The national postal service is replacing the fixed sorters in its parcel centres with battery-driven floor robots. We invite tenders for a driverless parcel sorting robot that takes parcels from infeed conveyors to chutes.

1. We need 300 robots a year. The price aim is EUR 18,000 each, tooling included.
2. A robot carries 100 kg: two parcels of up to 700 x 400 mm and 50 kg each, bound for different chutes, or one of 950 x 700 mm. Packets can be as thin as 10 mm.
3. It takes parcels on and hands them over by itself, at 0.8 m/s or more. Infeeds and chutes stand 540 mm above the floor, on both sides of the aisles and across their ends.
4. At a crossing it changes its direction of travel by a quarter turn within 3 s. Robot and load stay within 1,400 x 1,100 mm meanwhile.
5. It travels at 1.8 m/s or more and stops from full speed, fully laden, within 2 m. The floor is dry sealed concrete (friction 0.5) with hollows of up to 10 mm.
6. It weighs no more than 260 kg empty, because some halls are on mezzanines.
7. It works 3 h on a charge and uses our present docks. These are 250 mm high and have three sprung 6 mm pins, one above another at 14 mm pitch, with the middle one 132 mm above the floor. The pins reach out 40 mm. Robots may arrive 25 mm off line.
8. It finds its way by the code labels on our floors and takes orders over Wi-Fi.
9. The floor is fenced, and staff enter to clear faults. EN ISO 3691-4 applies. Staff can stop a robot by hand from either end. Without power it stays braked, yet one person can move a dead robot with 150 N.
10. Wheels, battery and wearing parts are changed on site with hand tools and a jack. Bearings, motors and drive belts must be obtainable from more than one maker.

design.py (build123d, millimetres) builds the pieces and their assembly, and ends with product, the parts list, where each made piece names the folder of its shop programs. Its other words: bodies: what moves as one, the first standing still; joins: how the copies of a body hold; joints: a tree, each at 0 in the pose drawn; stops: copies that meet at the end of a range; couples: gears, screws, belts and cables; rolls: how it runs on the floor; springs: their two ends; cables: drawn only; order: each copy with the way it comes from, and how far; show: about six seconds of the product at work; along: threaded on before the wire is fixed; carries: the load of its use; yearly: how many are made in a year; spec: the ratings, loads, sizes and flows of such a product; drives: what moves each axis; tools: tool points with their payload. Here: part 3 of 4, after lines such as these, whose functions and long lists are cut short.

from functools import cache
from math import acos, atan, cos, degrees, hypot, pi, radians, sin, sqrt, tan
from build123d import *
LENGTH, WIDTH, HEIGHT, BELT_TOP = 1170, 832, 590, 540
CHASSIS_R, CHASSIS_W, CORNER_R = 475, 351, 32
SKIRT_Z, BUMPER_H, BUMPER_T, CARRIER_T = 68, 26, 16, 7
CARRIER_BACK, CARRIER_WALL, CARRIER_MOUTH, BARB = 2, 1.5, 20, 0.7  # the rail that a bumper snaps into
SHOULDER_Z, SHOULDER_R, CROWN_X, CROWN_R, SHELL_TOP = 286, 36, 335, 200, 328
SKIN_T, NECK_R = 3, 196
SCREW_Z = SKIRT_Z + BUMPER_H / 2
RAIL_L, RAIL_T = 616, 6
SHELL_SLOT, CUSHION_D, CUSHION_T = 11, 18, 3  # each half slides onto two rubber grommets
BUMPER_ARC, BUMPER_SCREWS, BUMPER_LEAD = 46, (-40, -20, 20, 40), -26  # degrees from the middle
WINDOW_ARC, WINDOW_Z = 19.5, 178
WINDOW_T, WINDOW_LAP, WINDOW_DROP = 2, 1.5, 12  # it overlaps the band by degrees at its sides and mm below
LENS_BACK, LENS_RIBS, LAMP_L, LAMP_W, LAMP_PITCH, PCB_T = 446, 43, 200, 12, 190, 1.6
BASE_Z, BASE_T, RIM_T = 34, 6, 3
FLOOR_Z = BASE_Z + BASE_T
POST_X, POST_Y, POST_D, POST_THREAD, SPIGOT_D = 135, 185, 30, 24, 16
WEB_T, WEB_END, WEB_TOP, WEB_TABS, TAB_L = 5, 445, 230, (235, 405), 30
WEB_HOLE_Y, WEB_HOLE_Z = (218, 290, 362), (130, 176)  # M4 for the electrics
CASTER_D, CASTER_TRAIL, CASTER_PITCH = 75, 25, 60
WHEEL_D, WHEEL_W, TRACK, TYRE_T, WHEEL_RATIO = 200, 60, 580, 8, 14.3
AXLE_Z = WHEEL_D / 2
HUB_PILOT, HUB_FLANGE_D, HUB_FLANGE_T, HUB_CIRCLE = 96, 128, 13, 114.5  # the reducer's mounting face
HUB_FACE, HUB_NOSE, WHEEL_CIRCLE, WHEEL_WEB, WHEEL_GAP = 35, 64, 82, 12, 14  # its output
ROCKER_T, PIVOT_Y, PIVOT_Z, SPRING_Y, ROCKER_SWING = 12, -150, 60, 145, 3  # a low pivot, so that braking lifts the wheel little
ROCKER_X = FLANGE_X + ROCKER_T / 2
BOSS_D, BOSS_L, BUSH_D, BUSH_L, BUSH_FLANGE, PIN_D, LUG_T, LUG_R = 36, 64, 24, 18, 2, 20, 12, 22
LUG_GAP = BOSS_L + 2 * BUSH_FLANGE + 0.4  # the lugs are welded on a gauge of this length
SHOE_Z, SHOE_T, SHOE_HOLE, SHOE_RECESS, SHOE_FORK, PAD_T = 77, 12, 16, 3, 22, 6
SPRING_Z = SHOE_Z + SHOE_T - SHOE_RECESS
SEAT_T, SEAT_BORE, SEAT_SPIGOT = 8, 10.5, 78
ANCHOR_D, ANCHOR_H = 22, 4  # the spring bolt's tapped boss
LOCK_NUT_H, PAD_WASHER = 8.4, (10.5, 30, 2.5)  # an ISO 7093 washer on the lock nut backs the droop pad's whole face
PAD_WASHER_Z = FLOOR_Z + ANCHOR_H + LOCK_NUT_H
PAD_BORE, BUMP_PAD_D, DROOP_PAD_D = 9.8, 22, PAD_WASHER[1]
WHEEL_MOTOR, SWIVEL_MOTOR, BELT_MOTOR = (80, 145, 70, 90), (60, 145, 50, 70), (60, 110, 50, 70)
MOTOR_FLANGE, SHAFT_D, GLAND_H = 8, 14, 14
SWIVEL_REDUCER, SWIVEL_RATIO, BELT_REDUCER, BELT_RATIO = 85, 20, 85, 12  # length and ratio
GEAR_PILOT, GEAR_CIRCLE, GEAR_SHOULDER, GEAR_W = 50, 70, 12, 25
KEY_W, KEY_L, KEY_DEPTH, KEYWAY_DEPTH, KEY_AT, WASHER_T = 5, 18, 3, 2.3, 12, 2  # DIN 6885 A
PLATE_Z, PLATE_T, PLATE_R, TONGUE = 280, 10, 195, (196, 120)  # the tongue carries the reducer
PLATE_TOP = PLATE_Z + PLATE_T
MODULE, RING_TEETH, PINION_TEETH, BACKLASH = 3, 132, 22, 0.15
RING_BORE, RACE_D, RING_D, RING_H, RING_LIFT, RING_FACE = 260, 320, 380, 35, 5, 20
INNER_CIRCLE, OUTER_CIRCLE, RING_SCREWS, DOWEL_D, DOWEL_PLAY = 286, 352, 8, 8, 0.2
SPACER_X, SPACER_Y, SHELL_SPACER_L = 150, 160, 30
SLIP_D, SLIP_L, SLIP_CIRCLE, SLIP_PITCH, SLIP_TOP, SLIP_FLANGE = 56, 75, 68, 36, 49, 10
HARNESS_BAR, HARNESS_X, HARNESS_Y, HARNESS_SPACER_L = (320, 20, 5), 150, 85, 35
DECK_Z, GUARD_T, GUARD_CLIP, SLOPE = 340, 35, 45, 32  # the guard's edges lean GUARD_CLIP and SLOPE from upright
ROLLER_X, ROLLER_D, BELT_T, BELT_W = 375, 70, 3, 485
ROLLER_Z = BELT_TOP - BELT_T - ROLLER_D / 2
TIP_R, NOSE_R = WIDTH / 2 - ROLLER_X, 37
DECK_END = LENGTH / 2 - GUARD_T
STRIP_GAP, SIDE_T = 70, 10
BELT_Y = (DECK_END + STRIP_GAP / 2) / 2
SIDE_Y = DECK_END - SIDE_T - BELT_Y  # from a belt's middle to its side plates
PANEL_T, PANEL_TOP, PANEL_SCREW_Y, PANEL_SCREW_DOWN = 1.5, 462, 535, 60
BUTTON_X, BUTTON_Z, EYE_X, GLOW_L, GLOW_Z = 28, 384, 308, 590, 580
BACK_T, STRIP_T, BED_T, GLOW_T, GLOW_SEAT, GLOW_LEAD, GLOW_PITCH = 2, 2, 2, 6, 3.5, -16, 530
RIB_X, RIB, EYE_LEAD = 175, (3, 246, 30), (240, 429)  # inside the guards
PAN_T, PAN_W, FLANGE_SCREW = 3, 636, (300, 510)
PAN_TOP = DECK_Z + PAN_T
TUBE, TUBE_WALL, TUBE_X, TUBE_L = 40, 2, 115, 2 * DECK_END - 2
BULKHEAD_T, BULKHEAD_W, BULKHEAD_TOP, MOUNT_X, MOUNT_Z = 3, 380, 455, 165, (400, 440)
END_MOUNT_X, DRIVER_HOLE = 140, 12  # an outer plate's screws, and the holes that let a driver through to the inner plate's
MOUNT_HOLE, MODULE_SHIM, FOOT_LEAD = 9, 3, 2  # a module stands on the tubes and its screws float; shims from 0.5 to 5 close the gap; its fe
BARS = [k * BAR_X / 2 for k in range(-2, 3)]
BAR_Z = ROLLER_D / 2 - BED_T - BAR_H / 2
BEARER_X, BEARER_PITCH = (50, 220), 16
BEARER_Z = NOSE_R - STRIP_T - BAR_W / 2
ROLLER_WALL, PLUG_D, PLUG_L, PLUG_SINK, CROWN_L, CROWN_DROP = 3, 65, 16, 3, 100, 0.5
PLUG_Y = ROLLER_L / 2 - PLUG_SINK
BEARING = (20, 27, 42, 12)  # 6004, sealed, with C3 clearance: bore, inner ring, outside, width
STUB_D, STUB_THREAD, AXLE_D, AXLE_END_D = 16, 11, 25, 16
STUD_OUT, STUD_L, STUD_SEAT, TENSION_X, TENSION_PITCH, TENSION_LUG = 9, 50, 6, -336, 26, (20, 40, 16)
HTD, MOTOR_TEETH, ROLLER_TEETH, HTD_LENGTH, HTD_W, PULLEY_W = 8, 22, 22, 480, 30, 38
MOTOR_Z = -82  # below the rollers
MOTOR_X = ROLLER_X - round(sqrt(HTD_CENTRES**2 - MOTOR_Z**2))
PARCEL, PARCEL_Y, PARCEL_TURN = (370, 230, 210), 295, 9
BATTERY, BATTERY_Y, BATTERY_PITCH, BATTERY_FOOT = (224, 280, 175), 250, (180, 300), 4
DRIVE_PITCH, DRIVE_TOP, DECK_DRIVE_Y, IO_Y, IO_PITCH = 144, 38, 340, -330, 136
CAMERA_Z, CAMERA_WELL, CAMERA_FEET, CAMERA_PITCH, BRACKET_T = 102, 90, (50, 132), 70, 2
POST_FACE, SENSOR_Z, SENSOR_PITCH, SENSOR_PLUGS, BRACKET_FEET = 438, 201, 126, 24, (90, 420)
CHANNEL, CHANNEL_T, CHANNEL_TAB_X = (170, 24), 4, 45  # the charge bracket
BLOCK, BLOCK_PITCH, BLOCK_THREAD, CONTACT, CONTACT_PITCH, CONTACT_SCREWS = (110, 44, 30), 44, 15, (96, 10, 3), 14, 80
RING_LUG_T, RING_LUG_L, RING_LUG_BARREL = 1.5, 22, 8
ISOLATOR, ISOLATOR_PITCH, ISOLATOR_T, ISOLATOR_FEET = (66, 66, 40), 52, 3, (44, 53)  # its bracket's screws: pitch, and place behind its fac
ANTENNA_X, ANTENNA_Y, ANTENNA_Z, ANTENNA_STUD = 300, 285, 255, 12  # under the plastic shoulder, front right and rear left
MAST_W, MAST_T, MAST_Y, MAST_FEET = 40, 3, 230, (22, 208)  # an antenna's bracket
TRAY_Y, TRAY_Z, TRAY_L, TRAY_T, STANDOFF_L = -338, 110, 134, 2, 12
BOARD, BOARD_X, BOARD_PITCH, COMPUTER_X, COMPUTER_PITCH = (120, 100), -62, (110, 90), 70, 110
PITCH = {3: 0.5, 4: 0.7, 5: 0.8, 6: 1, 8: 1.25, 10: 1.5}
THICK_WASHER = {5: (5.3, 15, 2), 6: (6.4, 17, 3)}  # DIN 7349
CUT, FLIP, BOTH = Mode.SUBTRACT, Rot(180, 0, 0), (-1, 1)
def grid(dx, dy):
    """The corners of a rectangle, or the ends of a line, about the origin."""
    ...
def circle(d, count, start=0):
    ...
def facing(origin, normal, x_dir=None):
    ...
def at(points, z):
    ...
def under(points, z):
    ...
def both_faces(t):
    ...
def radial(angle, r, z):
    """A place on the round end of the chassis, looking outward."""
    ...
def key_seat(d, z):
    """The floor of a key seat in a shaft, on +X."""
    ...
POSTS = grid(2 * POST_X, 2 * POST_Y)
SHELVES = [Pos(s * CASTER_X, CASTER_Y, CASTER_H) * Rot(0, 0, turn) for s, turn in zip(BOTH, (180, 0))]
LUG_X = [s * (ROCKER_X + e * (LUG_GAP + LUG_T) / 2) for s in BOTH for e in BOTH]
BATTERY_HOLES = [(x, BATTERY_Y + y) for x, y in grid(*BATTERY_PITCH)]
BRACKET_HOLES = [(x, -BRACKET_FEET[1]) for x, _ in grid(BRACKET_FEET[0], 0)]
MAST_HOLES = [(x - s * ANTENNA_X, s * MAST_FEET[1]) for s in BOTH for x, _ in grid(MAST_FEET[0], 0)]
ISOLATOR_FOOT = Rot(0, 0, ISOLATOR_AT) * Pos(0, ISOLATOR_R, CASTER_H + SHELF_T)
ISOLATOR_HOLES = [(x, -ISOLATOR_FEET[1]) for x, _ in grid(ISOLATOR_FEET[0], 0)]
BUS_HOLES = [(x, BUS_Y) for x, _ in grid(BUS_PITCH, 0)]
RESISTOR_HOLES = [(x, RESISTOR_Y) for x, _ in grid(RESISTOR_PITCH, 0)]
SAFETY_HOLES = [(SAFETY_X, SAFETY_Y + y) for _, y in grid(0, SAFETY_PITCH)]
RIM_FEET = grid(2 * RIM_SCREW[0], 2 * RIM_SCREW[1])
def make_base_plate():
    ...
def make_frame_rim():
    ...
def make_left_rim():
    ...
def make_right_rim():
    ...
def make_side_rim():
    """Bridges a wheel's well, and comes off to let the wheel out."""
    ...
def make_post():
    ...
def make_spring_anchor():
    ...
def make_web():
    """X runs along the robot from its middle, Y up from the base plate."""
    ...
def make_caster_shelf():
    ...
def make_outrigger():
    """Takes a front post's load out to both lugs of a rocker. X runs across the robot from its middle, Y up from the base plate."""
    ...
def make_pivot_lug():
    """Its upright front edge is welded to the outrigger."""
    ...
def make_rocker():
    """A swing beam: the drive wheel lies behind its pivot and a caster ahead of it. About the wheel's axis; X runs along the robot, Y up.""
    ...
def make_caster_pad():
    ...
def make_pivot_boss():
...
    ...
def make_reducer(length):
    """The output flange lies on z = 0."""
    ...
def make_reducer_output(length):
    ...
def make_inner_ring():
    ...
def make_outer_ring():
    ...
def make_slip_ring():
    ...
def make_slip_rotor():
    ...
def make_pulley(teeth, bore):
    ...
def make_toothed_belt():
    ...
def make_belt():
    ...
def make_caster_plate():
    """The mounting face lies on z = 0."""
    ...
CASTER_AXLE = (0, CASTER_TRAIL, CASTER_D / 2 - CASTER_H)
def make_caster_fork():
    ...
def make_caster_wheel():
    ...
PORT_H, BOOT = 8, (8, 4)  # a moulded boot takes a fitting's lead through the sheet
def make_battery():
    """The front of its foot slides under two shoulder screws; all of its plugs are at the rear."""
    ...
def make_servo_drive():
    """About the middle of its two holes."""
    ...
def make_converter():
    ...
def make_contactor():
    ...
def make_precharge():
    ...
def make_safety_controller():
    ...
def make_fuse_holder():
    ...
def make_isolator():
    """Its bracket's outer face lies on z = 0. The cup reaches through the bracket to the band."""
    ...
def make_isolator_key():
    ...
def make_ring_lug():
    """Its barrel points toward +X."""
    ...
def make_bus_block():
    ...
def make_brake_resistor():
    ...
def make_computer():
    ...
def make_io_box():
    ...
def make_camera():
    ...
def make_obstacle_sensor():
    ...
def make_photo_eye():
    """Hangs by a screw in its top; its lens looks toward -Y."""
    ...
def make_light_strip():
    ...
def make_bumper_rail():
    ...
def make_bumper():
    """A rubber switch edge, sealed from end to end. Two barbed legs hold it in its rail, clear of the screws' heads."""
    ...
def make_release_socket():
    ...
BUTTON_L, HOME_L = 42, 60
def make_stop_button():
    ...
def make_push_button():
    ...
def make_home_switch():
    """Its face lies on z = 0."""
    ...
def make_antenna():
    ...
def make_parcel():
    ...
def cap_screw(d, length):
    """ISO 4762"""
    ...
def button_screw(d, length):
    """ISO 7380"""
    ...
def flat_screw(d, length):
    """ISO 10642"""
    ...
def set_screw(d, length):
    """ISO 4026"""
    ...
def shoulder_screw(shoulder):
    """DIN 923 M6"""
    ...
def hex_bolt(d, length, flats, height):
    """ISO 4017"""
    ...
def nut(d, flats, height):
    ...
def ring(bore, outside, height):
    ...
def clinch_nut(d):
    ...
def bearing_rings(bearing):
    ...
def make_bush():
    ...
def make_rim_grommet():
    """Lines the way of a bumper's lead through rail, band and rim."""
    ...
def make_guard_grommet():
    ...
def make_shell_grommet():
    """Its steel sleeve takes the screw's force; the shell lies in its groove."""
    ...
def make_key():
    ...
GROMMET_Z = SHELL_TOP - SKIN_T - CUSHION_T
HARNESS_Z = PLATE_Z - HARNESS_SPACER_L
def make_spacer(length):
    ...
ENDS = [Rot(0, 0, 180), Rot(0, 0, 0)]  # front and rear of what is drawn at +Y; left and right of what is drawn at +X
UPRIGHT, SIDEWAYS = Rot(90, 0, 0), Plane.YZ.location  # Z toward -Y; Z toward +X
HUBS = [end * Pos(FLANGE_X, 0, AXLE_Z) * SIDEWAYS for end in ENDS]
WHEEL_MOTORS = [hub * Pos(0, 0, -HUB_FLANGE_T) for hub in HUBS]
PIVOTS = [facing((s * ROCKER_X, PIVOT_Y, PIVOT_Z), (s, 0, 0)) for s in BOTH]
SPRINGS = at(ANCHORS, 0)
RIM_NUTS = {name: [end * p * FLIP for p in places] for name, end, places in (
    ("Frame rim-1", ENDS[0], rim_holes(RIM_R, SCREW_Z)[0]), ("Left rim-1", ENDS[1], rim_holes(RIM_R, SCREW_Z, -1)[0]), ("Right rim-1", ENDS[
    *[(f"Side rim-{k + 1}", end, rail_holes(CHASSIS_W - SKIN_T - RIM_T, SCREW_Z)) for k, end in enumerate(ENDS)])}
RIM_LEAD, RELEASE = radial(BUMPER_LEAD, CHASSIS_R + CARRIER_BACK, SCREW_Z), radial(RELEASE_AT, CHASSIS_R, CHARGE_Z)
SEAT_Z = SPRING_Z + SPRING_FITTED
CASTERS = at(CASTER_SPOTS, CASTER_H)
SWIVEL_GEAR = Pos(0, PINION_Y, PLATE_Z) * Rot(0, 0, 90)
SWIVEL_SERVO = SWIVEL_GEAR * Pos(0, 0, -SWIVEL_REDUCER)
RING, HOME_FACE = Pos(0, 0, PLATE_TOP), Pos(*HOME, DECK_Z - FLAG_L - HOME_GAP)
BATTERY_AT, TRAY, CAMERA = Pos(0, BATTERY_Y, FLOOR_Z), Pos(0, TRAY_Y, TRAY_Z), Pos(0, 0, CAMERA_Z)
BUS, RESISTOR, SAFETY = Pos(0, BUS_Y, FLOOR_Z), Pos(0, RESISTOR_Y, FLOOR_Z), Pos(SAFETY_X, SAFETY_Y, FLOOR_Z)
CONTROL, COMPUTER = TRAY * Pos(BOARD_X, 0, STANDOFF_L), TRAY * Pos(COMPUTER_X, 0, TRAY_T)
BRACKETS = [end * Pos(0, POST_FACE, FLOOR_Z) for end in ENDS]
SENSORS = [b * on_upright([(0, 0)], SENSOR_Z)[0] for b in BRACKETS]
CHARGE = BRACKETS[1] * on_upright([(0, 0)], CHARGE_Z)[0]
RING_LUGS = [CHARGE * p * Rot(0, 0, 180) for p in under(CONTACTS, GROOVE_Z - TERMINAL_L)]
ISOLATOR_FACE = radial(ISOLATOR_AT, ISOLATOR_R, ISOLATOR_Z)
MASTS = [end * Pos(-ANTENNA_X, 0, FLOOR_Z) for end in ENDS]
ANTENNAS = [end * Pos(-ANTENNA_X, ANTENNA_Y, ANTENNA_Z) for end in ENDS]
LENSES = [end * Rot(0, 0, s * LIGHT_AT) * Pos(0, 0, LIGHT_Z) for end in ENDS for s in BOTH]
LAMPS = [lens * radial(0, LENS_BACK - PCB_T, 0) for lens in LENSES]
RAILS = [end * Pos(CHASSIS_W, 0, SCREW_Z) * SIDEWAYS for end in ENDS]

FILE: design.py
def on_web(side, y, z):
    return facing((side * (POST_X + WEB_T / 2), y, z), (side, 0, 0), (0, side, 0))


WHEEL_DRIVE, SWIVEL_DRIVE = (on_web(s, -WEB_HOLE_Y[1], WEB_HOLE_Z[1]) for s in (1, -1))
CONVERTER = on_web(-1, WEB_HOLE_Y[1], WEB_HOLE_Z[1])
PRECHARGE, CONTACTOR = (on_web(1, sum(WEB_HOLE_Y[:2]) / 2, z) for z in WEB_HOLE_Z)
FUSE = on_web(1, WEB_HOLE_Y[2], sum(WEB_HOLE_Z) / 2)
WEB_SCREWS = [*[p * h for p in (WHEEL_DRIVE, SWIVEL_DRIVE, CONVERTER) for h in at(grid(DRIVE_PITCH, 0), 3)],
              *[on_web(1, y, z) * Pos(0, 0, 3) for y in WEB_HOLE_Y for z in WEB_HOLE_Z]]

LEVEL = [end * Pos(0, 0, ROLLER_Z) for end in ENDS]
MODULES = [level * Pos(0, BELT_Y, 0) for level in LEVEL]
INNER = [m * Pos(0, -SIDE_Y, 0) * UPRIGHT for m in MODULES]
OUTER = [m * Pos(0, SIDE_Y + SIDE_T, 0) * UPRIGHT for m in MODULES]
MODULE_SCREWS = [plate * p for plate in INNER for p in under(MOUNTS, -BULKHEAD_T)]
PLATE_SCREWS = [plate * p for plate in OUTER for p in under(END_MOUNTS, 0)]
FAR_SIDES = [p for inner, outer in zip(INNER, OUTER) for p in (inner * Pos(0, 0, SIDE_T), outer * FLIP)]
HOUSINGS = [p * Pos(ROLLER_X, 0, -SIDE_T) * FLIP for p in FAR_SIDES]
DRIVE_ROLLERS = [m * Pos(ROLLER_X, 0, 0) * UPRIGHT for m in MODULES]
IDLERS = [m * Pos(-ROLLER_X, 0, 0) * UPRIGHT for m in MODULES]
ROLLER_ENDS = [Pos(0, 0, PLUG_Y), FLIP * Pos(0, 0, PLUG_Y)]
STUBS = [r * ROLLER_ENDS[0] for r in DRIVE_ROLLERS]
BELT_GEARS = [p * Pos(MOTOR_X, MOTOR_Z, 0) * Rot(0, 0, 90) for p in INNER]
BELT_SERVOS = [g * Pos(0, 0, -BELT_REDUCER) for g in BELT_GEARS]
GEAR_SEATS = [g * Pos(0, 0, GEAR_SHOULDER) for g in (SWIVEL_GEAR, *BELT_GEARS)]
STUB_SEATS = [s * Pos(0, 0, PULLEY_Z) for s in STUBS]
GUARDS = [level * Pos(0, -DECK_END, 0) * UPRIGHT for level in LEVEL[::-1]]
DECK_DRIVE, IO_BOX = Pos(0, DECK_DRIVE_Y, PAN_TOP) * Rot(0, 0, 180), Pos(0, IO_Y, PAN_TOP)
ALONG_X = Rot(0, 90, 0)

if __name__ == "__main__":

    def each(piece, places, spots=(Pos(),)):
        return [place * spot * piece for place in places for spot in spots]

    inner_ring, outer_ring = bearing_rings(BEARING)
    journals = [e * Pos(0, 0, JOURNAL_Z) for e in ROLLER_ENDS]
    cups = [e * Pos(0, 0, -PLUG_L) for e in ROLLER_ENDS]
    key, hub, sun = make_key(), make_wheel_hub(), make_sun(45)
    assembly = Compound(children=[
        Pos(0, 0, BASE_Z) * make_base_plate(),  # Base plate-1
        *each(make_post(), at(POSTS, FLOOR_Z)),  # Post
        *each(make_web(), [facing((x, 0, FLOOR_Z), (y, 0, 0), (0, y, 0)) for x, y in grid(2 * POST_X, 2)]),  # Web
        *each(make_caster_shelf(), SHELVES),  # Caster shelf
        *each(make_pivot_lug(), [Pos(x, PIVOT_Y, PIVOT_Z) * SIDEWAYS for x in LUG_X]),  # Pivot lug
        *each(make_outrigger(), [facing((0, -POST_Y, FLOOR_Z), (0, -s, 0), (s, 0, 0)) for s in BOTH]),  # Outrigger
        ENDS[0] * Pos(0, 0, FLOOR_Z) * make_frame_rim(),  # Frame rim-1
        Pos(0, 0, FLOOR_Z) * make_left_rim(),  # Left rim-1
        Pos(0, 0, FLOOR_Z) * make_right_rim(),  # Right rim-1
        *each(make_side_rim(), ENDS, [Pos(0, 0, FLOOR_Z)]),  # Side rim
        *each(cap_screw(5, 8), at(RIM_FEET, FLOOR_Z + RIM_T)),  # Rim screw
        *each(make_spring_anchor(), SPRINGS, [Pos(0, 0, FLOOR_Z)]),  # Spring anchor
        *each(clinch_nut(5), sum(RIM_NUTS.values(), [])),  # Rim nut
        *each(make_rim_grommet(), ENDS, [RIM_LEAD]),  # Rim grommet
        *each(make_caster_plate(), CASTERS),  # Caster plate
        *each(make_caster_fork(), CASTERS),  # Caster fork
        *each(make_caster_wheel(), CASTERS, [Pos(CASTER_AXLE) * ALONG_X]),  # Caster wheel
        *each(cap_screw(6, 10), CASTERS, under(grid(CASTER_PITCH, CASTER_PITCH), -4)),  # Caster screw
        *each(make_rocker(), [Pos(s * ROCKER_X, 0, AXLE_Z) * SIDEWAYS for s in BOTH]),  # Rocker
        *each(make_caster_pad(), CASTERS[::2]),  # Caster pad
        *each(make_pivot_boss(), PIVOTS),  # Pivot boss
        *each(make_bush(), PIVOTS, both_faces(BOSS_L)),  # Pivot bush
        *each(make_pivot_pin(), PIVOTS, [Pos(0, 0, LUG_GAP / 2 + LUG_T) * FLIP]),  # Pivot pin
        *each(set_screw(6, 12), [Pos(x, PIVOT_Y, PIVOT_Z + PIN_D / 2 - 0.025 + 12) for x in LUG_X]),  # Pin screw
        *each(make_spring_shoe(), SPRINGS, [Pos(0, 0, SHOE_Z)]),  # Spring shoe
        *each(make_spring(), SPRINGS, [Pos(0, 0, SPRING_Z)]),  # Spring
        *each(make_spring_seat(), SPRINGS, [Pos(0, 0, SEAT_Z)]),  # Spring seat
        *each(hex_bolt(10, 160, 16, 6.4), SPRINGS, [Pos(0, 0, SEAT_Z + SEAT_T)]),  # Spring bolt

        *each(nut(10, 16, LOCK_NUT_H), SPRINGS, [Pos(0, 0, FLOOR_Z + ANCHOR_H)]),  # Lock nut
        *each(ring(*PAD_WASHER), SPRINGS, [Pos(0, 0, PAD_WASHER_Z)]),  # Pad washer
        *each(ring(PAD_BORE, DROOP_PAD_D, PAD_T), SPRINGS, [Pos(0, 0, PAD_WASHER_Z + PAD_WASHER[2])]),  # Droop pad
        *each(ring(PAD_BORE, BUMP_PAD_D, PAD_T), SPRINGS, [Pos(0, 0, SEAT_Z - SEAT_SPIGOT - PAD_T)]),  # Bump pad
        *each(make_hub_reducer(), HUBS),  # Hub reducer
        *each(make_hub_output(), HUBS),  # Hub output
        *each(sun, WHEEL_MOTORS),  # Hub sun
        *each(cap_screw(6, 25), HUBS, under(circle(HUB_CIRCLE, 4), -HUB_FLANGE_T)),  # Hub screw
        *each(make_motor(WHEEL_MOTOR), WHEEL_MOTORS),  # Wheel motor
        *each(make_rotor(WHEEL_MOTOR), WHEEL_MOTORS),  # Wheel rotor
        *each(cap_screw(5, 16), WHEEL_MOTORS, under(circle(WHEEL_MOTOR[3], 4, 45), -MOTOR_FLANGE)),  # Wheel motor screw
        *each(hub, HUBS, [Pos(0, 0, WHEEL_GAP)]),  # Wheel hub
        *each(make_tyre(), HUBS, [Pos(0, 0, WHEEL_GAP)]),  # Tyre
        *each(cap_screw(5, 20), HUBS, at(circle(WHEEL_CIRCLE, 6), HUB_FACE + WHEEL_WEB)),  # Wheel screw
        Pos(0, 0, FLOOR_Z) * make_camera_bracket(),  # Camera bracket-1
        CAMERA * make_camera(),  # Camera-1
        *each(clinch_nut(4), [CAMERA], under(grid(0, CAMERA_PITCH), -BRACKET_T)),  # Camera nut
        *each(cap_screw(4, 8), [CAMERA], at(grid(0, CAMERA_PITCH), 3)),  # Camera screw
        BRACKETS[0] * make_sensor_bracket(),  # Sensor bracket-1
        *each(cap_screw(5, 8), at(grid(*CAMERA_FEET) + BRACKET_HOLES, FLOOR_Z + BRACKET_T)),  # Bracket screw
        BRACKETS[1] * make_charge_foot(),  # Charge foot-1
        BRACKETS[1] * make_charge_bracket(),  # Charge bracket-1
        *each(cap_screw(6, 10), BRACKETS[1:], CHANNEL_SCREWS),  # Toe screw
        *each(make_obstacle_sensor(), SENSORS),  # Obstacle sensor
        *each(clinch_nut(4), SENSORS[:1], under(grid(SENSOR_PITCH, 0), -BRACKET_T)),  # Sensor nut
        *each(cap_screw(4, 8), SENSORS, at(grid(SENSOR_PITCH, 0), 3)),  # Sensor screw
        CHARGE * make_charge_block(),  # Charge block-1
        *each(cap_screw(5, 16), [CHARGE], under(grid(BLOCK_PITCH, 0), -CHANNEL_T)),  # Block screw
        *each(make_charge_contact(), [CHARGE], at(CONTACTS, GROOVE_Z)),  # Charge contact
        *each(flat_screw(3, 10), [CHARGE], at(CONTACT_HOLES, GROOVE_Z + CONTACT[2])),  # Contact screw
        *each(make_contact_post(), [CHARGE], at(CONTACTS, GROOVE_Z)),  # Contact post
        *each(make_ring_lug(), RING_LUGS),  # Ring lug
        *each(cap_screw(5, 12), RING_LUGS, [Pos(0, 0, RING_LUG_T)]),  # Terminal screw
        ISOLATOR_FOOT * make_isolator_bracket(),  # Isolator bracket-1
        ISOLATOR_FACE * make_isolator(),  # Isolator-1
        ISOLATOR_FACE * make_isolator_key(),  # Isolator key-1
        *each(cap_screw(4, 8), [ISOLATOR_FACE], at(grid(ISOLATOR_PITCH, ISOLATOR_PITCH), 0)),  # Isolator screw
        *each(cap_screw(5, 8), [ISOLATOR_FOOT], at(ISOLATOR_HOLES, ISOLATOR_T)),  # Shelf screw
        *each(make_antenna_bracket(), MASTS),  # Antenna bracket
        *each(cap_screw(5, 8), at(MAST_HOLES, FLOOR_Z + MAST_T)),  # Antenna screw
        *each(make_antenna(), ANTENNAS),  # Antenna
        *each(nut(12, 17, 4), ANTENNAS, under([(0, 0)], -MAST_T)),  # Antenna nut
        BATTERY_AT * make_battery(),  # Battery-1
        *each(shoulder_screw(BATTERY_FOOT + 0.1), at(BATTERY_HOLES[::2], FLOOR_Z)),  # Battery stud
        *each(cap_screw(6, 10), at(BATTERY_HOLES[1::2], FLOOR_Z + BATTERY_FOOT)),  # Battery screw
        BUS * make_bus_block(),  # Bus block-1
        RESISTOR * make_brake_resistor(),  # Brake resistor-1
        SAFETY * make_safety_controller(),  # Safety controller-1
        *each(cap_screw(4, 8), at(BUS_HOLES + RESISTOR_HOLES + SAFETY_HOLES, FLOOR_Z + 3)),  # Base screw
        *each(make_servo_drive(), [WHEEL_DRIVE, SWIVEL_DRIVE, DECK_DRIVE]),  # Servo drive
        CONVERTER * make_converter(),  # Converter-1
        CONTACTOR * make_contactor(),  # Contactor-1
        PRECHARGE * make_precharge(),  # Precharge-1
        FUSE * make_fuse_holder(),  # Main fuse-1
        *each(cap_screw(4, 8), WEB_SCREWS),  # Web screw
        TRAY * make_tray(),  # Electronics tray-1
        *each(make_tray_shim(), [facing((s * TRAY_HALF, -sum(WEB_HOLE_Y[1:]) / 2, WEB_HOLE_Z[0]), (s, 0, 0), (0, 1, 0)) for s in BOTH]),  # Tray shim
        *each(ring(4.3, 9, 0.8), [TRAY], TRAY_SCREWS),  # Tray washer
        *each(button_screw(4, 8), [TRAY], [p * Pos(0, 0, 0.8) for p in TRAY_SCREWS]),  # Tray screw
        *each(ring(3, 4.2, STANDOFF_L), [TRAY], at(BOARD_HOLES, 0)),  # Standoff
        *each(clinch_nut(4), [TRAY], under(COMPUTER_HOLES, 0)),  # Tray nut
        CONTROL * make_control_board(),  # Control board-1
        *each(cap_screw(3, 8), [CONTROL], at(grid(*BOARD_PITCH), PCB_T)),  # Board screw
        COMPUTER * make_computer(),  # Computer-1
        *each(cap_screw(4, 8), [COMPUTER], at(grid(0, COMPUTER_PITCH), 3)),  # Computer screw
        Pos(0, 0, PLATE_Z) * make_swivel_plate(),  # Swivel plate-1
        *each(cap_screw(10, 25), at(POSTS, PLATE_TOP)),  # Post screw
        RING * make_inner_ring(),  # Inner ring-1
        RING * make_outer_ring(),  # Geared ring-1
        *each(ring(0, DOWEL_D, 20), at(INNER_DOWELS, PLATE_Z) + at(OUTER_DOWELS, DECK_Z - 14)),  # Dowel
        *each(cap_screw(8, 45), at(INNER_HOLES, PLATE_TOP + RING_H)),  # Ring screw
        SWIVEL_GEAR * make_reducer(SWIVEL_REDUCER),  # Swivel reducer-1
        SWIVEL_GEAR * make_reducer_output(SWIVEL_REDUCER),  # Swivel output-1
        SWIVEL_SERVO * sun,  # Swivel sun-1
        *each(flat_screw(5, 20), [SWIVEL_GEAR], at(GEAR_HOLES, PLATE_T)),  # Swivel reducer screw
        SWIVEL_SERVO * make_motor(SWIVEL_MOTOR),  # Swivel motor-1
        SWIVEL_SERVO * make_rotor(SWIVEL_MOTOR),  # Swivel rotor-1
        *each(cap_screw(5, 16), [SWIVEL_SERVO, *BELT_SERVOS], under(GEAR_HOLES, -MOTOR_FLANGE)),  # Motor screw
        GEAR_SEATS[0] * make_pinion(),  # Pinion-1
        *each(key, [*[s * key_seat(SHAFT_D, KEY_AT) for s in GEAR_SEATS], *[s * key_seat(STUB_D, KEY_AT) for s in STUB_SEATS]]),  # Key
        *each(ring(5.5, 24, WASHER_T), GEAR_SEATS + STUB_SEATS, [Pos(0, 0, GEAR_W)]),  # End washer
        *each(button_screw(5, 12), GEAR_SEATS + STUB_SEATS, [Pos(0, 0, GEAR_W + WASHER_T)]),  # End screw
        RING * make_slip_ring(),  # Slip ring-1
        RING * make_slip_rotor(),  # Slip ring rotor-1
        *each(cap_screw(4, 12), at(SLIP_HOLES, PLATE_TOP + 4)),  # Slip ring screw
        HOME_FACE * make_home_switch(),  # Home switch-1
        *each(nut(12, 17, 4), under([HOME], PLATE_Z) + at([HOME], PLATE_TOP)),  # Switch nut
        *each(make_spacer(SHELL_SPACER_L), at(SPACERS, PLATE_TOP)),  # Shell spacer
        *each(make_spacer(HARNESS_SPACER_L), under(HANGERS, PLATE_Z)),  # Harness spacer
        *each(make_harness_bar(), under(grid(0, 2 * HARNESS_Y), HARNESS_Z)),  # Harness bar
        *each(cap_screw(5, 12), under(HANGERS, HARNESS_Z - HARNESS_BAR[2])),  # Harness screw
        *each(make_shell(), ENDS),  # Shell
        *each(ring(*THICK_WASHER[5]), at(SPACERS, PLATE_TOP + SHELL_SPACER_L)),  # Shell washer
        *each(make_shell_grommet(), at(SPACERS, GROMMET_Z)),  # Shell grommet
        *each(button_screw(5, 20), at(SPACERS, SHELL_TOP + CUSHION_T)),  # Shell screw
        ENDS[0] * make_front_band(),  # Front band-1
        ENDS[1] * make_rear_band(),  # Rear band-1
        RELEASE * make_release_socket(),  # Release socket-1
        RELEASE * Pos(0, 0, -SKIN_T - 0.03) * FLIP * nut(8, 10, 2),  # Socket nut-1
        *each(make_sensor_window(), ENDS, [Pos(0, 0, WINDOW_Z - WINDOW_DROP)]),  # Sensor window
        *each(make_light_lens(), LENSES),  # Light lens
        *each(make_lamp_board(), LAMPS),  # Lamp board
        *each(cap_screw(3, 8), LAMPS, under(grid(LAMP_PITCH, 0), 0)),  # Lamp screw
        *each(make_bumper_rail(), ENDS, [Pos(0, 0, SCREW_Z)]),  # Bumper rail
        *each(make_bumper(), ENDS, [Pos(0, 0, SCREW_Z)]),  # Bumper
        *each(button_screw(5, 12), ENDS, [radial(a, CHASSIS_R + CARRIER_BACK, SCREW_Z) for a in BUMPER_SCREWS]),  # Bumper screw
        *each(make_side_rail(), RAILS),  # Side rail
        *each(flat_screw(5, 16), RAILS, at([(y, 0) for y in RAIL_SCREW_Y], RAIL_T)),  # Rail screw
        Pos(0, 0, DECK_Z) * make_deck_floor(),  # Deck floor-1
        *each(make_deck_tube(), at(grid(2 * TUBE_X, 0), PAN_TOP + TUBE / 2), [UPRIGHT]),  # Deck tube
        *each(make_bulkhead(), INNER, [Pos(0, 0, -BULKHEAD_T / 2)]),  # Bulkhead
        *each(make_end_bulkhead(), OUTER, [Pos(0, 0, SIDE_T + MODULE_SHIM + BULKHEAD_T / 2)]),  # End bulkhead
        *each(clinch_nut(6), OUTER, at(END_MOUNTS, SIDE_T + MODULE_SHIM + BULKHEAD_T)),  # Bulkhead nut
        Pos(*HOME, DECK_Z) * make_home_flag(),  # Home flag-1
        *each(cap_screw(8, 16), at(OUTER_HOLES, PAN_TOP)),  # Deck screw
        *each(cap_screw(4, 8), [RING], at(grid(SLIP_PITCH, 0), SLIP_TOP)),  # Rotor screw
        IO_BOX * make_io_box(),  # Deck box-1
        *each(clinch_nut(4), under(DECK_DRIVE_HOLES + IO_HOLES, DECK_Z)),  # Floor nut
        *each(cap_screw(4, 8), at(DECK_DRIVE_HOLES + IO_HOLES, PAN_TOP + 3)),  # Floor screw
        *each(make_inner_plate(), INNER),  # Inner plate
        *each(make_outer_plate(), OUTER),  # Outer plate
        *each(make_bearing_housing(), HOUSINGS),  # Bearing housing
        *each(flat_screw(4, 20), FAR_SIDES, at(HOUSING_HOLES, 0)),  # Housing screw
        *each(make_cross_bar(), MODULES, [Pos(x, 0, BAR_Z) * UPRIGHT for x in BARS]),  # Cross bar
        *each(flat_screw(5, 20), [p for inner, outer in zip(INNER, OUTER) for p in [inner * h for h in at(BAR_HOLES, SIDE_T)] + [outer * h for h in under(BAR_HOLES, 0)]]),  # Bar screw
        *each(make_bed(), MODULES),  # Slider bed
        *each(button_screw(5, 12), MODULES, BED_SCREWS),  # Bed screw
        *each(make_strip_bearer(), INNER, at([(x, BEARER_Z) for x in BEARER_X], SIDE_T)),  # Strip bearer
        *each(cap_screw(5, 20), INNER, under(BEARER_HOLES, 0)),  # Bearer screw
        *each(make_roller_tube(), DRIVE_ROLLERS + IDLERS),  # Roller tube
        *each(make_drive_stub(), STUBS),  # Drive stub
        *each(make_tail_stub(), DRIVE_ROLLERS, ROLLER_ENDS[1:]),  # Tail stub
        *each(inner_ring, DRIVE_ROLLERS, journals),  # Drive bearing inner
        *each(outer_ring, DRIVE_ROLLERS, journals),  # Drive bearing outer
        *each(make_idler_cup(), IDLERS, ROLLER_ENDS),  # Idler cup
        *each(make_idler_axle(), IDLERS),  # Idler axle
        *each(inner_ring, IDLERS, cups),  # Idler bearing inner
        *each(outer_ring, IDLERS, cups),  # Idler bearing outer
        *each(make_tension_lug(), FAR_SIDES, [Pos(TENSION_X, 0, 0)]),  # Tension lug
        *each(cap_screw(5, 25), FAR_SIDES, at(TENSION_HOLES, TENSION_LUG[2])),  # Lug screw
        *each(set_screw(6, STUD_L), FAR_SIDES, [Pos(TENSION_X, 0, 0) * STUD_POCKET * Pos(0, 0, STUD_L - STUD_SEAT)]),  # Tension stud
        *each(make_belt(), MODULES),  # Belt
        *each(make_reducer(BELT_REDUCER), BELT_GEARS),  # Belt reducer
        *each(make_reducer_output(BELT_REDUCER), BELT_GEARS),  # Belt output
        *each(sun, BELT_SERVOS),  # Belt sun
        *each(button_screw(5, 20), BELT_GEARS, at(GEAR_HOLES, SIDE_T)),  # Belt reducer screw
        *each(make_motor(BELT_MOTOR), BELT_SERVOS),  # Belt motor
        *each(make_rotor(BELT_MOTOR), BELT_SERVOS),  # Belt rotor
        *each(make_pulley(MOTOR_TEETH, SHAFT_D), GEAR_SEATS[1:]),  # Motor pulley
        *each(make_pulley(ROLLER_TEETH, STUB_D), STUB_SEATS),  # Roller pulley
        *each(make_toothed_belt(), INNER, [Pos(0, 0, GEAR_SHOULDER + PULLEY_W / 2)]),  # Toothed belt
        *each(ring(*THICK_WASHER[6]), MODULE_SCREWS + PLATE_SCREWS),  # Module washer
        *each(cap_screw(6, 16), MODULE_SCREWS, [Pos(0, 0, THICK_WASHER[6][2])]),  # Module screw
        *each(make_module_shim(), OUTER, [Pos(s * END_MOUNT_X, sum(MOUNT_Z) / 2 - ROLLER_Z, SIDE_T) * Rot(0, 0, 90) for s in BOTH]),  # Module shim
        *each(cap_screw(6, 25), PLATE_SCREWS, [Pos(0, 0, THICK_WASHER[6][2])]),  # Plate screw
        *each(shoulder_screw(BACK_T + 0.5), OUTER, under(PEGS, 0)),  # Guard stud
        *each(make_guard_back(), GUARDS),  # Guard back
        *each(make_guard_rib(), GUARDS, [Pos(s * RIB_X, (HEIGHT + DECK_Z) / 2 - ROLLER_Z, BACK_T) for s in BOTH]),  # Guard rib
        *each(make_guard_rim(), GUARDS),  # Guard rim
        *each(make_guard_face(), GUARDS, [Pos(0, 0, GUARD_T - PANEL_T)]),  # Guard face
        *each(clinch_nut(6), GUARDS, FOOT_NUTS + TAB_NUTS),  # Guard nut
        *each(button_screw(6, 12), GUARDS, [p * Pos(0, 0, -BACK_T - PAN_T) * FLIP for p in FOOT_NUTS]),  # Guard screw
        *each(clinch_nut(3), GUARDS, at(GLOW_HOLES, BACK_T)),  # Fitting nut
        *each(make_guard_grommet(), GUARDS, under(GUARD_LEADS, 0)),  # Guard grommet
        *each(make_stop_button(), GUARDS, at(BUTTONS[:1], GUARD_T)),  # Stop button
        *each(make_push_button(), GUARDS, at(BUTTONS[1:], GUARD_T)),  # Push button
        *each(nut(22, 27, 5), GUARDS, under(BUTTONS, GUARD_T - PANEL_T)),  # Button nut
        *each(make_photo_eye(), GUARDS, EYES),  # Photo eye
        *each(button_screw(4, 8), GUARDS, [eye * Pos(0, 0, PANEL_T) for eye in EYES]),  # Eye screw
        *each(make_light_strip(), GUARDS, under([(0, GLOW_Z - ROLLER_Z)], 0)),  # Light strip
        *each(button_screw(3, 8), GUARDS, under(GLOW_HOLES, -GLOW_SEAT)),  # Light strip screw
        *each(make_centre_strip(), LEVEL),  # Centre strip
        *each(clinch_nut(6), LEVEL, [STRIP_NUT]),  # Strip nut
        *each(flat_screw(3, 10), LEVEL, at([(x, 0) for x in BEARER_X], NOSE_R)),  # Strip screw
        *each(make_side_panel(), LEVEL),  # Side panel
        *each(clinch_nut(5), LEVEL, PANEL_NUTS),  # Panel nut
        *each(ring(*THICK_WASHER[6]), LEVEL, PANEL_SCREWS),  # Panel washer
        *each(button_screw(6, 12), LEVEL, [p * Pos(0, 0, THICK_WASHER[6][2]) for p in PANEL_SCREWS]),  # Panel screw
        *each(button_screw(5, 8), under(FLANGE_HOLES, DECK_Z)),  # Flange screw
        Pos(0, PARCEL_Y, BELT_TOP) * Rot(0, 0, PARCEL_TURN) * make_parcel(),  # Parcel-1
    ])


# ---------------------------------------------------------------- product
def some(counts, k=0):
    """The k-th set of copies, where each set has so many of each piece."""
    counts = {counts: 1} if isinstance(counts, str) else counts
    return [f"{name}-{k * n + i + 1}" for name, n in counts.items() for i in range(n)]


def one(name, k=0):
    return f"{name}-{k + 1}"


def made(material, finish, *names):
    return {name: {"folder": name.lower().replace(" ", "_"), "material": material, "finish": finish} for name in names}


def unit(bought, finish, material, parts, threads=None):
    """The pieces of one bought unit, each with its grams."""
    return {name: {"bought": bought, "finish": finish, "material": material, "grams": grams, **({"threads": threads[name]} if name in (threads or {}) else {})} for name, grams in parts.items()}


def thread(d, points, start, end, male=False, pitch=None):
    return [{"male": male, "d": d, "pitch": pitch or PITCH[d], "from": [x, y, start], "to": [x, y, end]} for x, y in points]


def reducer(name, length, ratio):
    end = GEAR_SHOULDER + GEAR_W - 1
    return unit(f"planetary reducer 60 mm, {ratio}:1, 40 N m, 900 N on its keyed shaft, sealed", "steel", "steel C45", {f"{name} reducer": 750, f"{name} output": 350, f"{name} sun": 70},
                {f"{name} reducer": thread(5, GEAR_HOLES, 0, -12) + thread(5, GEAR_HOLES, -length, 12 - length), f"{name} output": thread(5, ORIGIN, end, end - 12)})


def hexagon_spacer(name, length, grams):
    return unit(f"hexagon spacer M5 x {length}, male and female", "zinc steel", "free-cutting steel 11SMnPb30", {name: grams}, {name: thread(5, ORIGIN, 0, -8, True) + thread(5, ORIGIN, length, length - 12)})


def joint(name, on, place, moves=None, **more):
    """A hinge about the Z of a place."""
    return {"name": name, "type": "hinge", "on": on, "moves": moves or name, "at": list(place.position), "axis": list(place.z_axis.direction), **more}


def put(names, way, travel):
    """Copies that come from a direction, or along the Z of a place."""
    way = way.z_axis.direction if isinstance(way, Location) else Vector(way)
    return {"put": [names] if isinstance(names, str) else names, "from": [round(v, 6) for v in way], "travel": travel}


def one_by_one(names, places, travel):
    return [put(name, place, travel) for name, place in zip(names, places)]


def group(name, first, *steps):
    return {"group": name, "steps": [{"put": [first] if isinstance(first, str) else first}, *steps]}


def lead(d, finish, start, moves, end, body="chassis", onto=None):
    """A cable between two places. Each move names the coordinates that change: a bare letter takes the end's, and o runs so far out of the start.
    With onto, the last stretch hangs free to a moving body."""
    goal, corners = end.position, [start.position]
    for move in moves.split():
        point = list(corners[-1])
        for word in move.split(","):
            if word[0] == "o":
                point = list(corners[-1] + start.z_axis.direction * float(word[1:]))
            else:
                point["xyz".index(word[0])] = float(word[1:]) if word[1:] else list(goal)["xyz".index(word[0])]
        corners.append(Vector(point))
    legs = [b - a for a, b in zip(corners, corners[1:])]
    ways = [leg.normalized() for leg in legs]
    through = [(body, corners[0], ways[0])]
    for k in range(1, len(legs)):
        room = [legs[i].length * (0.95 if i in (0, len(legs) - 1) else 0.48) for i in (k - 1, k)]
        back = min(4 * d, *room)
        through += [(body, corners[k] - ways[k - 1] * back, ways[k - 1]), (body, corners[k] + ways[k] * back, ways[k])]
    through += [(body, corners[-1], ways[-1])] + ([(onto, goal, -end.z_axis.direction)] if onto else [])
    return {"d": d, "finish": finish, "through": [[b, [round(v, 2) for v in p], [round(v, 4) for v in w]] for b, p, w in through]}


def tied(d, way, z=None):
    """Moves that bring a cable down onto both harness bars, heading along Y, and up again to z; without z it ends past the first bar."""
    down = f"y{-170 * way} y{-110 * way},z{HARNESS_Z + d / 2}"
    return f"{down} y{110 * way} y{170 * way},z{z}" if z else f"{down} y{(15 - HARNESS_Y) * way}"


def tips(place, ports, height=PORT_H):
    return [place * port * Pos(0, 0, height) for port in ports]


ORIGIN, TOP, BELOW = [(0, 0)], (0, 0, 1), (0, 0, -1)

SIDES, BELTS, CORNERS = ("left", "right"), ("front", "rear"), ("front left", "rear left", "front right", "rear right")
ORANGE, BLACK, GREY = "#e8780c paint", "black paint", "#343c4a paint"
RED_WIRE, BLACK_WIRE, MOTOR_WIRE, SIGNAL_WIRE, SAFETY_WIRE = "red plastic", "black rubber", "orange plastic", "grey plastic", "yellow plastic"
ISOLATOR_NAME = "two-pole battery isolator 125 A 80 V DC, with detents and a quarter-turn key that comes out only when off"
# Screws that pass ABS or polycarbonate have a nylon patch and go in dry; those that clamp the plastic shell are tightened to 1 N m only.
# All other kinds that go into metal are set with medium thread locker.
# Screws of one head and thread differ by 4 or more in length, so that they are told apart at the bench.
SCREWS = {
    "ISO4762 M3x8": ["Board screw", "Lamp screw"],
    "ISO4762 M4x8 with a nylon patch": ["Rotor screw", "Base screw", "Web screw", "Computer screw", "Camera screw", "Sensor screw", "Floor screw", "Isolator screw"], "ISO4762 M4x12": ["Slip ring screw"],
    "ISO4762 M5x8": ["Bracket screw", "Rim screw", "Shelf screw", "Antenna screw"], "ISO4762 M5x12": ["Terminal screw", "Harness screw"],
    "ISO4762 M5x16": ["Wheel motor screw", "Motor screw", "Block screw"], "ISO4762 M5x20": ["Wheel screw", "Bearer screw"], "ISO4762 M5x25": ["Lug screw"],
    "ISO4762 M6x10": ["Caster screw", "Battery screw", "Toe screw"], "ISO4762 M6x16": ["Module screw"], "ISO4762 M6x25": ["Hub screw", "Plate screw"],
    "ISO4762 M8x16": ["Deck screw"], "ISO4762 M8x45": ["Ring screw"], "ISO4762 M10x25": ["Post screw"], "ISO4017 M10x160": ["Spring bolt"],
    "ISO7380 M3x8 with a nylon patch": ["Light strip screw"], "ISO7380 M4x8": ["Tray screw", "Eye screw"], "ISO7380 M5x8": ["Flange screw"], "ISO7380 M5x12": ["End screw", "Bumper screw", "Bed screw"], "ISO7380 M5x20 with a nylon patch": ["Belt reducer screw", "Shell screw"],
    "ISO10642 M3x10": ["Contact screw", "Strip screw"], "ISO10642 M4x20": ["Housing screw"], "ISO10642 M5x16 with a nylon patch": ["Rail screw"], "ISO10642 M5x20": ["Swivel reducer screw", "Bar screw"],
    "ISO4026 M6x12": ["Pin screw"], "ISO4032 M10": ["Lock nut"], "ISO2338 8x20": ["Dowel"],
    "ISO7089 M4": ["Tray washer"], "CLINCH M3": ["Fitting nut"], "CLINCH M4": ["Tray nut", "Camera nut", "Sensor nut", "Floor nut"], "CLINCH M5": ["Panel nut", "Rim nut"],
    "CLINCH M6": ["Guard nut", "Bulkhead nut"], f"STANDOFF M3x{STANDOFF_L}": ["Standoff"], "JACK 5.5x2.1": ["Release socket"],
    "BEARING 6004": ["Drive bearing inner", "Drive bearing outer", "Idler bearing inner", "Idler bearing outer"],  # 2RS, C3
}

pieces = {
    **made("mild steel S235", BLACK, "Base plate", "Post", "Web", "Caster shelf", "Pivot lug", "Outrigger", "Frame rim", "Left rim", "Right rim", "Side rim", "Spring anchor", "Rocker", "Caster pad", "Pivot boss", "Spring shoe"),
    **made("mild steel S235", BLACK, "Charge bracket", "Charge foot"),
    **made("mild steel S235", ORANGE, "Deck floor", "Deck tube", "Bulkhead", "End bulkhead", "Home flag", "Guard rib"),
    **made("mild steel S235", "zinc steel", "Swivel plate", "Tension lug", "Isolator bracket"),
    **made("structural steel S355", "zinc steel", "Roller tube"),
    **made("steel C45", "blackened steel", "Pivot pin", "Pinion", "Drive stub", "Tail stub", "Idler cup", "Idler axle", "Bearing housing"),
    **made("spring steel", "blue paint", "Spring"),
    **made("steel DC01", "zinc steel", "Camera bracket", "Sensor bracket"),
    **made("steel DC01", ORANGE, "Guard back", "Guard rim", "Guard face", "Side panel"),
    **made("stainless steel 304", "stainless steel", "Slider bed", "Tray shim", "Module shim"),
    **made("stainless steel 304", "#454c55 paint", "Centre strip"),
    **made("aluminium 6061-T6", "aluminium", "Spring seat", "Wheel hub", "Side rail", "Inner plate", "Outer plate", "Cross bar", "Strip bearer", "Harness bar"),
    **made("aluminium 5052-H32", "aluminium", "Electronics tray", "Antenna bracket"),
    **made("aluminium 5052-H32", GREY, "Front band", "Rear band"),
    **made("copper", "copper", "Charge contact"),
    **made("brass C360", "brass", "Contact post"),
    **made("acetal (POM)", "black plastic", "Charge block"),
    **made("ABS", ORANGE, "Shell"),
    **made("acrylic", "#0b0b0e plastic", "Sensor window"),  # black, but clear to infrared
    **made("acrylic", "#b9b0ff plastic", "Light lens"),
    **made("TPU", "#8c2f1c rubber", "Tyre"),  # cast polyurethane of 75 Shore A
    **made("FR4", "green plastic", "Control board", "Lamp board"),
    **{name: {"bought": standard} for standard, names in SCREWS.items() for name in names},
    **{name: {"bought": "ISO7380 M6x12", "finish": "blackened steel"} for name in ("Panel screw", "Guard screw")},
    "Strip nut": {"bought": "CLINCH M6", "finish": "stainless steel", "material": "stainless steel 420"},  # the hardened kind, made for stainless sheet
    **unit("swivel caster 75 x 32, polyurethane, 150 kg, plate 80 x 80", "zinc steel", "mild steel S235", {"Caster plate": 330, "Caster fork": 300}),
    **unit("swivel caster 75 x 32, polyurethane, 150 kg, plate 80 x 80", "dark grey plastic", "PA6", {"Caster wheel": 230}),
    **unit("flanged bronze bush 20 x 24 x 20, flange 28 x 2", "bronze", "sintered bronze", {"Pivot bush": 22}),
    **unit("shoulder screw DIN 923 M6 x 4", "zinc steel", "free-cutting steel 11SMnPb30", {"Battery stud": 7}, {"Battery stud": thread(6, ORIGIN, 0, -9, True)}),
    **unit("shoulder screw DIN 923 M6 x 2.5", "zinc steel", "free-cutting steel 11SMnPb30", {"Guard stud": 6}, {"Guard stud": thread(6, ORIGIN, 0, -9, True)}),
    **unit(f"long socket set screw M6 x {STUD_L}, 45H, with a nylon locking patch", "blackened steel", "alloy steel 42CrMo4", {"Tension stud": 10}, {"Tension stud": thread(6, ORIGIN, 0, -STUD_L, True)}),
    **unit(f"mounting grommet {CUSHION_D} x 9 with a steel sleeve, groove {SHELL_SLOT} x {SKIN_T}", "black rubber", "rubber EPDM", {"Shell grommet": 4}),
    **unit(f"rubber buffer ring {BUMP_PAD_D} x {PAD_T}", "black rubber", "rubber NR", {"Bump pad": 2}),
    **unit(f"rubber buffer ring {DROOP_PAD_D} x {PAD_T}", "black rubber", "rubber NR", {"Droop pad": 4}),
    **unit("large washer ISO 7093 M10", "zinc steel", "mild steel S235", {"Pad washer": 12}),
    **unit("split nylon grommet for a 9.5 hole", "black plastic", "PA6", {"Guard grommet": 0.2}),
    **unit("split nylon snap bushing for a 9.5 hole, 8 long", "black plastic", "PA6", {"Rim grommet": 0.45}),
    **unit(f"planetary wheel hub reducer {WHEEL_RATIO}:1, 75 N m peak, 800 kg, IP54", "steel", "steel C45", {"Hub reducer": 1400, "Hub output": 1300, "Hub sun": 70},
           {"Hub reducer": thread(5, circle(WHEEL_MOTOR[3], 4, 45), -HUB_FLANGE_T, 11 - HUB_FLANGE_T), "Hub output": thread(5, circle(WHEEL_CIRCLE, 6), HUB_FACE, HUB_FACE - 10)}),
    **unit("servo motor 48 V 750 W, 2.4 N m, 3000 rpm, 80 mm, shaft 14, with 24 V spring brake, 4096-line encoder and sine-cosine safety encoder", BLACK, "aluminium 6061-T6", {"Wheel motor": 2600, "Wheel rotor": 900}),
    **unit("servo motor 48 V 400 W, 1.27 N m, 3000 rpm, 60 mm, with 24 V brake and encoder", BLACK, "aluminium 6061-T6", {"Swivel motor": 1350, "Swivel rotor": 450}),
    **unit("servo motor 48 V 400 W, 1.27 N m, 3000 rpm, 60 mm, with encoder", BLACK, "aluminium 6061-T6", {"Belt motor": 950, "Belt rotor": 350}),
    **reducer("Swivel", SWIVEL_REDUCER, SWIVEL_RATIO),
    **reducer("Belt", BELT_REDUCER, BELT_RATIO),
    **unit(f"four-point ball slewing bearing {RING_BORE} x 402, {RING_TEETH} hardened teeth of module {MODULE}, lip seals", "steel", "alloy steel 42CrMo4", {"Inner ring": 7400, "Geared ring": 12000},
           {"Geared ring": thread(8, OUTER_HOLES, DECK_Z - PLATE_TOP, DECK_Z - PLATE_TOP - 16)}),
    **unit("slip ring 56 mm, 2 x 30 A and 12 x 2 A", "black plastic", "aluminium 6061-T6", {"Slip ring": 380, "Slip ring rotor": 220}, {"Slip ring rotor": thread(4, grid(SLIP_PITCH, 0), SLIP_TOP, SLIP_TOP - SLIP_FLANGE)}),
    **unit(f"parallel key DIN 6885 A {KEY_W} x {KEY_W} x {KEY_L}", "steel", "steel C45", {"Key": 3}),
    **unit("shaft end washer 5.5 x 24 x 2", "zinc steel", "mild steel S235", {"End washer": 7}),
    **unit("thick washer DIN 7349 M5", "zinc steel", "mild steel S235", {"Shell washer": 2.4}),
    **unit("thick washer DIN 7349 M6", "blackened steel", "mild steel S235", {"Panel washer": 4.6}),
    **unit("thick washer DIN 7349 M6", "zinc steel", "mild steel S235", {"Module washer": 4.6}),
    **hexagon_spacer("Shell spacer", SHELL_SPACER_L, 20),
    **hexagon_spacer("Harness spacer", HARNESS_SPACER_L, 23),
    **unit(f"toothed pulley HTD {HTD}M-{HTD_W}, {MOTOR_TEETH} teeth, bore {SHAFT_D} with keyway", "aluminium", "aluminium 6061-T6", {"Motor pulley": 200}),
    **unit(f"toothed pulley HTD {HTD}M-{HTD_W}, {ROLLER_TEETH} teeth, bore {STUB_D} with keyway", "aluminium", "aluminium 6061-T6", {"Roller pulley": 195}),
    **unit(f"toothed belt HTD {HTD_LENGTH}-{HTD}M-{HTD_W}", "black rubber", "rubber CR", {"Toothed belt": 85}),
    **unit(f"endless conveyor belt, antistatic PVC on polyester, 1715 x {BELT_W} x {BELT_T}, with two K6 guides", "#2b3238 rubber", "rubber", {"Belt": 2900}),
    **unit("lithium battery pack 50.4 V 38.5 Ah in a steel case with grips, with protection board (BMS), thermistor, wake input and fused auxiliary plug", "#27466e paint", "steel DC01", {"Battery": 18000}),
    **unit("two-channel servo drive 60 V, 60 A in, 2 x 30 A out, CAN, two-channel safe torque off, brake chopper, brake outputs with their own supply plug and forced release", "dark grey paint", "aluminium 6061-T6", {"Servo drive": 750}),
    **unit("DC converter 48 V to 24 V, 200 W, fused", "aluminium", "aluminium 6061-T6", {"Converter": 600}),
    **unit("DC contactor 100 A 80 V with a mirror contact, coil 24 V", "black plastic", "PBT-GF30 V0", {"Contactor": 380}),
    **unit("precharge unit: relay 24 V and resistor 22 ohm 50 W", "aluminium", "aluminium 6061-T6", {"Precharge": 140}),
    **unit("safety controller 24 V 8 W, PL e, with pulsed two-channel and switch edge inputs, two encoder inputs for safe speed, ramp and direction, two-pole safe outputs of 2 A and CAN",
           "yellow plastic", "PC-ABS V0", {"Safety controller": 520}),
    **unit(ISOLATOR_NAME, "black plastic", "PBT-GF30 V0", {"Isolator": 260}, {"Isolator": thread(4, grid(ISOLATOR_PITCH, ISOLATOR_PITCH), -ISOLATOR_T, -ISOLATOR_T - 8)}),
    **unit(ISOLATOR_NAME, "red plastic", "PA6-GF30", {"Isolator key": 12}),
    **unit("crimp ring lug 10 mm2 for M5, tinned", "nickel", "copper", {"Ring lug": 4}),
    **unit("fuse holder with 100 A 80 V fuse", "black plastic", "PBT-GF30 V0", {"Main fuse": 70}),
    **unit("two-pole distribution block 100 A with 80 V fuses of 60, 30 and 20 A", "grey plastic", "PBT-GF30 V0", {"Bus block": 320}),
    **unit("brake resistor 2 ohm 200 W in an aluminium case, with a thermostat that opens at 120 C", "brass", "aluminium 6061-T6", {"Brake resistor": 520}),
    **unit("navigation computer 24 V 15 W with gyro and Wi-Fi", "dark grey paint", "aluminium 6061-T6", {"Computer": 650}),
    **unit("CAN input and output box 24 V, 14 plug sockets", "blue plastic", "PBT-GF30", {"Deck box": 260}),
    **unit("floor code camera 24 V 4 W with ring lamp", "black plastic", "aluminium 6061-T6", {"Camera": 220}),
    **unit("infrared time-of-flight obstacle sensor 24 V 3 W, 3 m, PL d, with two self-testing safety outputs (OSSD), inputs that choose the stop field, and CAN", "black plastic", "ABS", {"Obstacle sensor": 130}),
    **unit("class 1 laser time-of-flight photo-electric sensor 24 V, 1200 mm on black of 6%, with background suppression and cross-talk protection", "black plastic", "ABS", {"Photo eye": 22}, {"Photo eye": thread(4, ORIGIN, 0, -8)}),
    **unit("LED light strip in a diffuser, violet, 24 V 6 W", "#a24dff plastic", "PC", {"Light strip": 75}),
    **unit(f"safety switch edge {BUMPER_H} x 9 with a clip foot, four wires", "#62676f rubber", "rubber EPDM", {"Bumper": 210}),
    **unit(f"aluminium C-rail {BUMPER_H} x {CARRIER_T} for a switch edge, bent and drilled by its maker", "aluminium", "aluminium 6063-T6", {"Bumper rail": 145}),
    **unit("emergency stop button 22 mm, head 30, 24 V, two positive-opening contacts, twist to release", "#a3121a plastic", "PA6", {"Stop button": 45}, {"Stop button": thread(22, ORIGIN, 0, -BUTTON_L, True, 1)}),
    **unit("lit push button 22 mm, 24 V, two contacts", "white plastic", "PA6", {"Push button": 30}, {"Push button": thread(22, ORIGIN, 0, -BUTTON_L, True, 1)}),
    **unit("panel nut M22 x 1", "zinc steel", "brass C360", {"Button nut": 10}, {"Button nut": thread(22, ORIGIN, 0, 5, pitch=1)}),
    **unit("inductive sensor M12 x 1, 4 mm range, 24 V", "nickel", "brass C360", {"Home switch": 30}, {"Home switch": thread(12, ORIGIN, 0, 10 - HOME_L, True, 1)}),
    **unit("lock nut M12 x 1", "nickel", "brass C360", {"Switch nut": 4}, {"Switch nut": thread(12, ORIGIN, 0, 4, pitch=1)}),
    **unit("panel nut M8 x 1", "nickel", "brass C360", {"Socket nut": 0.6}, {"Socket nut": thread(8, ORIGIN, 0, 2, pitch=1)}),
    **unit("Wi-Fi puck antenna, stud M12 x 1", "black plastic", "ABS", {"Antenna": 35}, {"Antenna": thread(12, ORIGIN, 0, -ANTENNA_STUD, True, 1)}),
    **unit("lock nut M12 x 1", "nickel", "brass C360", {"Antenna nut": 4}, {"Antenna nut": thread(12, ORIGIN, 0, 4, pitch=1)}),
    "Parcel": {"bought": "parcel in a cardboard box", "finish": "#7a1a6a paint", "material": "card", "grams": 3000, "prop": True},
}

pieces["Spring anchor"]["threads"] = thread(10, ORIGIN, ANCHOR_H, -BASE_T)
pieces["Idler axle"]["threads"] = [{"male": False, "d": 6, "pitch": PITCH[6], "from": [AXLE_END_D / 2, 0, s * STUD_Y], "to": [-AXLE_END_D / 2, 0, s * STUD_Y]} for s in BOTH]

bodies, joints, joins, couples, stops, springs, drives = {"chassis": ["Base plate-1"]}, [], [], [], [], [], []

# The frame is MIG-welded
joins += [[name, "Base plate-1", "weld"] for name in some({"Post": 4, "Web": 4, "Caster shelf": 2, "Pivot lug": 4, "Outrigger": 2, "Frame rim": 1, "Left rim": 1, "Right rim": 1, "Spring anchor": 2})]
joins += [[one("Web", k), one("Post", k), "weld"] for k in range(4)] + [[one("Web", 2 * k + 1), one("Caster shelf", k), "weld"] for k in range(2)]
joins += [[one("Outrigger", k), other, "weld"] for k in range(2) for other in (one("Post", 2 * k), *some({"Pivot lug": 2}, k))]
joins += [[one("Contact post", k), one("Charge contact", k), "solder"] for k in range(len(CONTACTS))] + [["Charge bracket-1", "Charge foot-1", "weld"]]
joins += [[name, "Sensor bracket-1", "press"] for name in some({"Sensor nut": 2})]
joins += [[name, "Electronics tray-1", "press"] for name in some({"Standoff": 4, "Tray nut": 2})]
joins += [[name, "Camera bracket-1", "press"] for name in some({"Camera nut": 2})]
rim_nuts = iter(some({"Rim nut": sum(map(len, RIM_NUTS.values()))}))
rim_nuts = {rim: [next(rim_nuts) for _ in places] for rim, places in RIM_NUTS.items()}
joins += [[name, rim, "press"] for rim, names in rim_nuts.items() for name in names]
for k, rim in enumerate(("Frame rim-1", "Right rim-1")):
    joins += [[one("Bumper", k), one("Bumper rail", k), "snap"]]
    for sheet, grommets in ((rim, "Rim grommet"), (one("Guard back", k), {"Guard grommet": len(GUARD_LEADS)})):
        joins += [[name, sheet, "press"] for name in some(grommets, k)]  # they snap in by barbs that aren't drawn
bodies["isolator key"] = ["Isolator key-1"]
joints += [joint("isolator key", "chassis", ISOLATOR_FACE, range=[0, 90], holds_by=["Isolator-1", "Isolator key-1"])]  # on at 0, off at 90
stops += [{"joint": "isolator key", "at": angle, "between": ["Isolator key-1", "Isolator-1"]} for angle in (0, 90)]

# Wheels: 2.4 N m x 14.3 x 0.92 is 31 N m at 210 rpm, of which the hub is rated for 25; the drive's 30 A limit gives 45.
# The chassis stands on the two rocker pivots and the rear casters. Each rocker shares its pivot's load between drive wheel and front caster, so the tyres' load
# grows with the payload and hardly changes in a hollow: with the spring and the unsprung weight 585 N empty, 740 laden, 780 in a laden stop and 750 in such a stop in a hollow of 5.
# A start at 1 m/s2 asks 19 N m of the laden robot. A stop at 2 m/s2 asks 31 N m and a friction of 0.40 (0.41 in the hollow, 0.47 at the worst in reverse), of the floor's 0.5.
# The peak is for creeping over a sill. With the deck in line all casters stay down: the lightest keeps 20 N, or just unloads if it trails forward, while 100 kg over the end rollers is drawn on at 3 m/s2.
# With the deck across, that holds for 100 kg at the rear and 50 kg at the front; for more, the chassis first turns under the deck.
for k, side in enumerate(SIDES):
    rocker, wheel, rotor = f"{side} rocker", f"{side} wheel", f"{side} wheel rotor"
    axle, spring = Pos(HUBS[k].position) * ALONG_X, SPRINGS[k].position
    bodies[rocker] = some({"Rocker": 1, "Pivot boss": 1, "Pivot bush": 2, "Spring shoe": 1, "Caster pad": 1, "Hub reducer": 1, "Hub screw": 4, "Wheel motor": 1, "Wheel motor screw": 4}, k)
    bodies[rocker] += some({"Caster plate": 1, "Caster screw": 4}, 2 * k)
    bodies[wheel] = some({"Hub output": 1, "Wheel hub": 1, "Tyre": 1, "Wheel screw": 6}, k)
    bodies[rotor] = some({"Wheel rotor": 1, "Hub sun": 1}, k)
    joints += [joint(rocker, "chassis", Pos(PIVOTS[k].position) * ALONG_X, range=[-ROCKER_SWING, ROCKER_SWING]), joint(wheel, rocker, axle), joint(rotor, rocker, axle)]
    stops += [{"joint": rocker, "at": s * ROCKER_SWING, "between": [one("Spring shoe", k), one(pad, k)]} for s, pad in zip(BOTH, ("Droop pad", "Bump pad"))]
    springs += [{"copy": one("Spring", k), "from": [rocker, [spring.X, spring.Y, SPRING_Z]], "to": ["chassis", [spring.X, spring.Y, SEAT_Z]]}]
    couples += [{"follows": rotor, "drive": wheel, "ratio": WHEEL_RATIO, "between": [one("Hub sun", k), one("Hub output", k)], "unit": True}]
    drives += [{"joint": wheel, "by": [one("Wheel motor", k), one("Wheel rotor", k)], "rated": 25, "peak": 45, "speed": 1250, "brake": True}]
    joins += [[one(name, k), one("Rocker", k), "weld"] for name in ("Pivot boss", "Spring shoe", "Caster pad")]
    joins += [[bush, one("Pivot boss", k), "press"] for bush in some({"Pivot bush": 2}, k)]
    joins += [[one(pad, k), one("Spring bolt", k), "press"] for pad in ("Droop pad", "Bump pad")]
    joins += [[one("Tyre", k), one("Wheel hub", k), "overmould"]]
for k, (corner, caster, carrier) in enumerate(zip(CORNERS, CASTERS, ("left rocker", "chassis", "right rocker", "chassis"))):
    bodies |= {f"{corner} fork": [one("Caster fork", k)], f"{corner} caster": [one("Caster wheel", k)]}
    joints += [joint(f"{corner} fork", carrier, caster), joint(f"{corner} caster", f"{corner} fork", Pos(caster.position + Vector(CASTER_AXLE)) * ALONG_X)]

# Swivel: 1.27 N m x 20 x 6 x 0.88 is 134 N m at 25 rpm, run at 60 N m and 15 rpm
bodies["deck"] = some({"Geared ring": 1, "Slip ring rotor": 1, "Deck floor": 1, "Deck tube": 2, "Bulkhead": 2, "End bulkhead": 2, "Bulkhead nut": 8, "Home flag": 1, "Deck screw": 8, "Rotor screw": 2, "Deck box": 1, "Floor nut": 4, "Floor screw": 4}) + ["Servo drive-3", "Dowel-3", "Dowel-4"]
bodies["pinion"] = some({"Swivel output": 1, "Pinion": 1, "Key": 1, "End washer": 1, "End screw": 1})
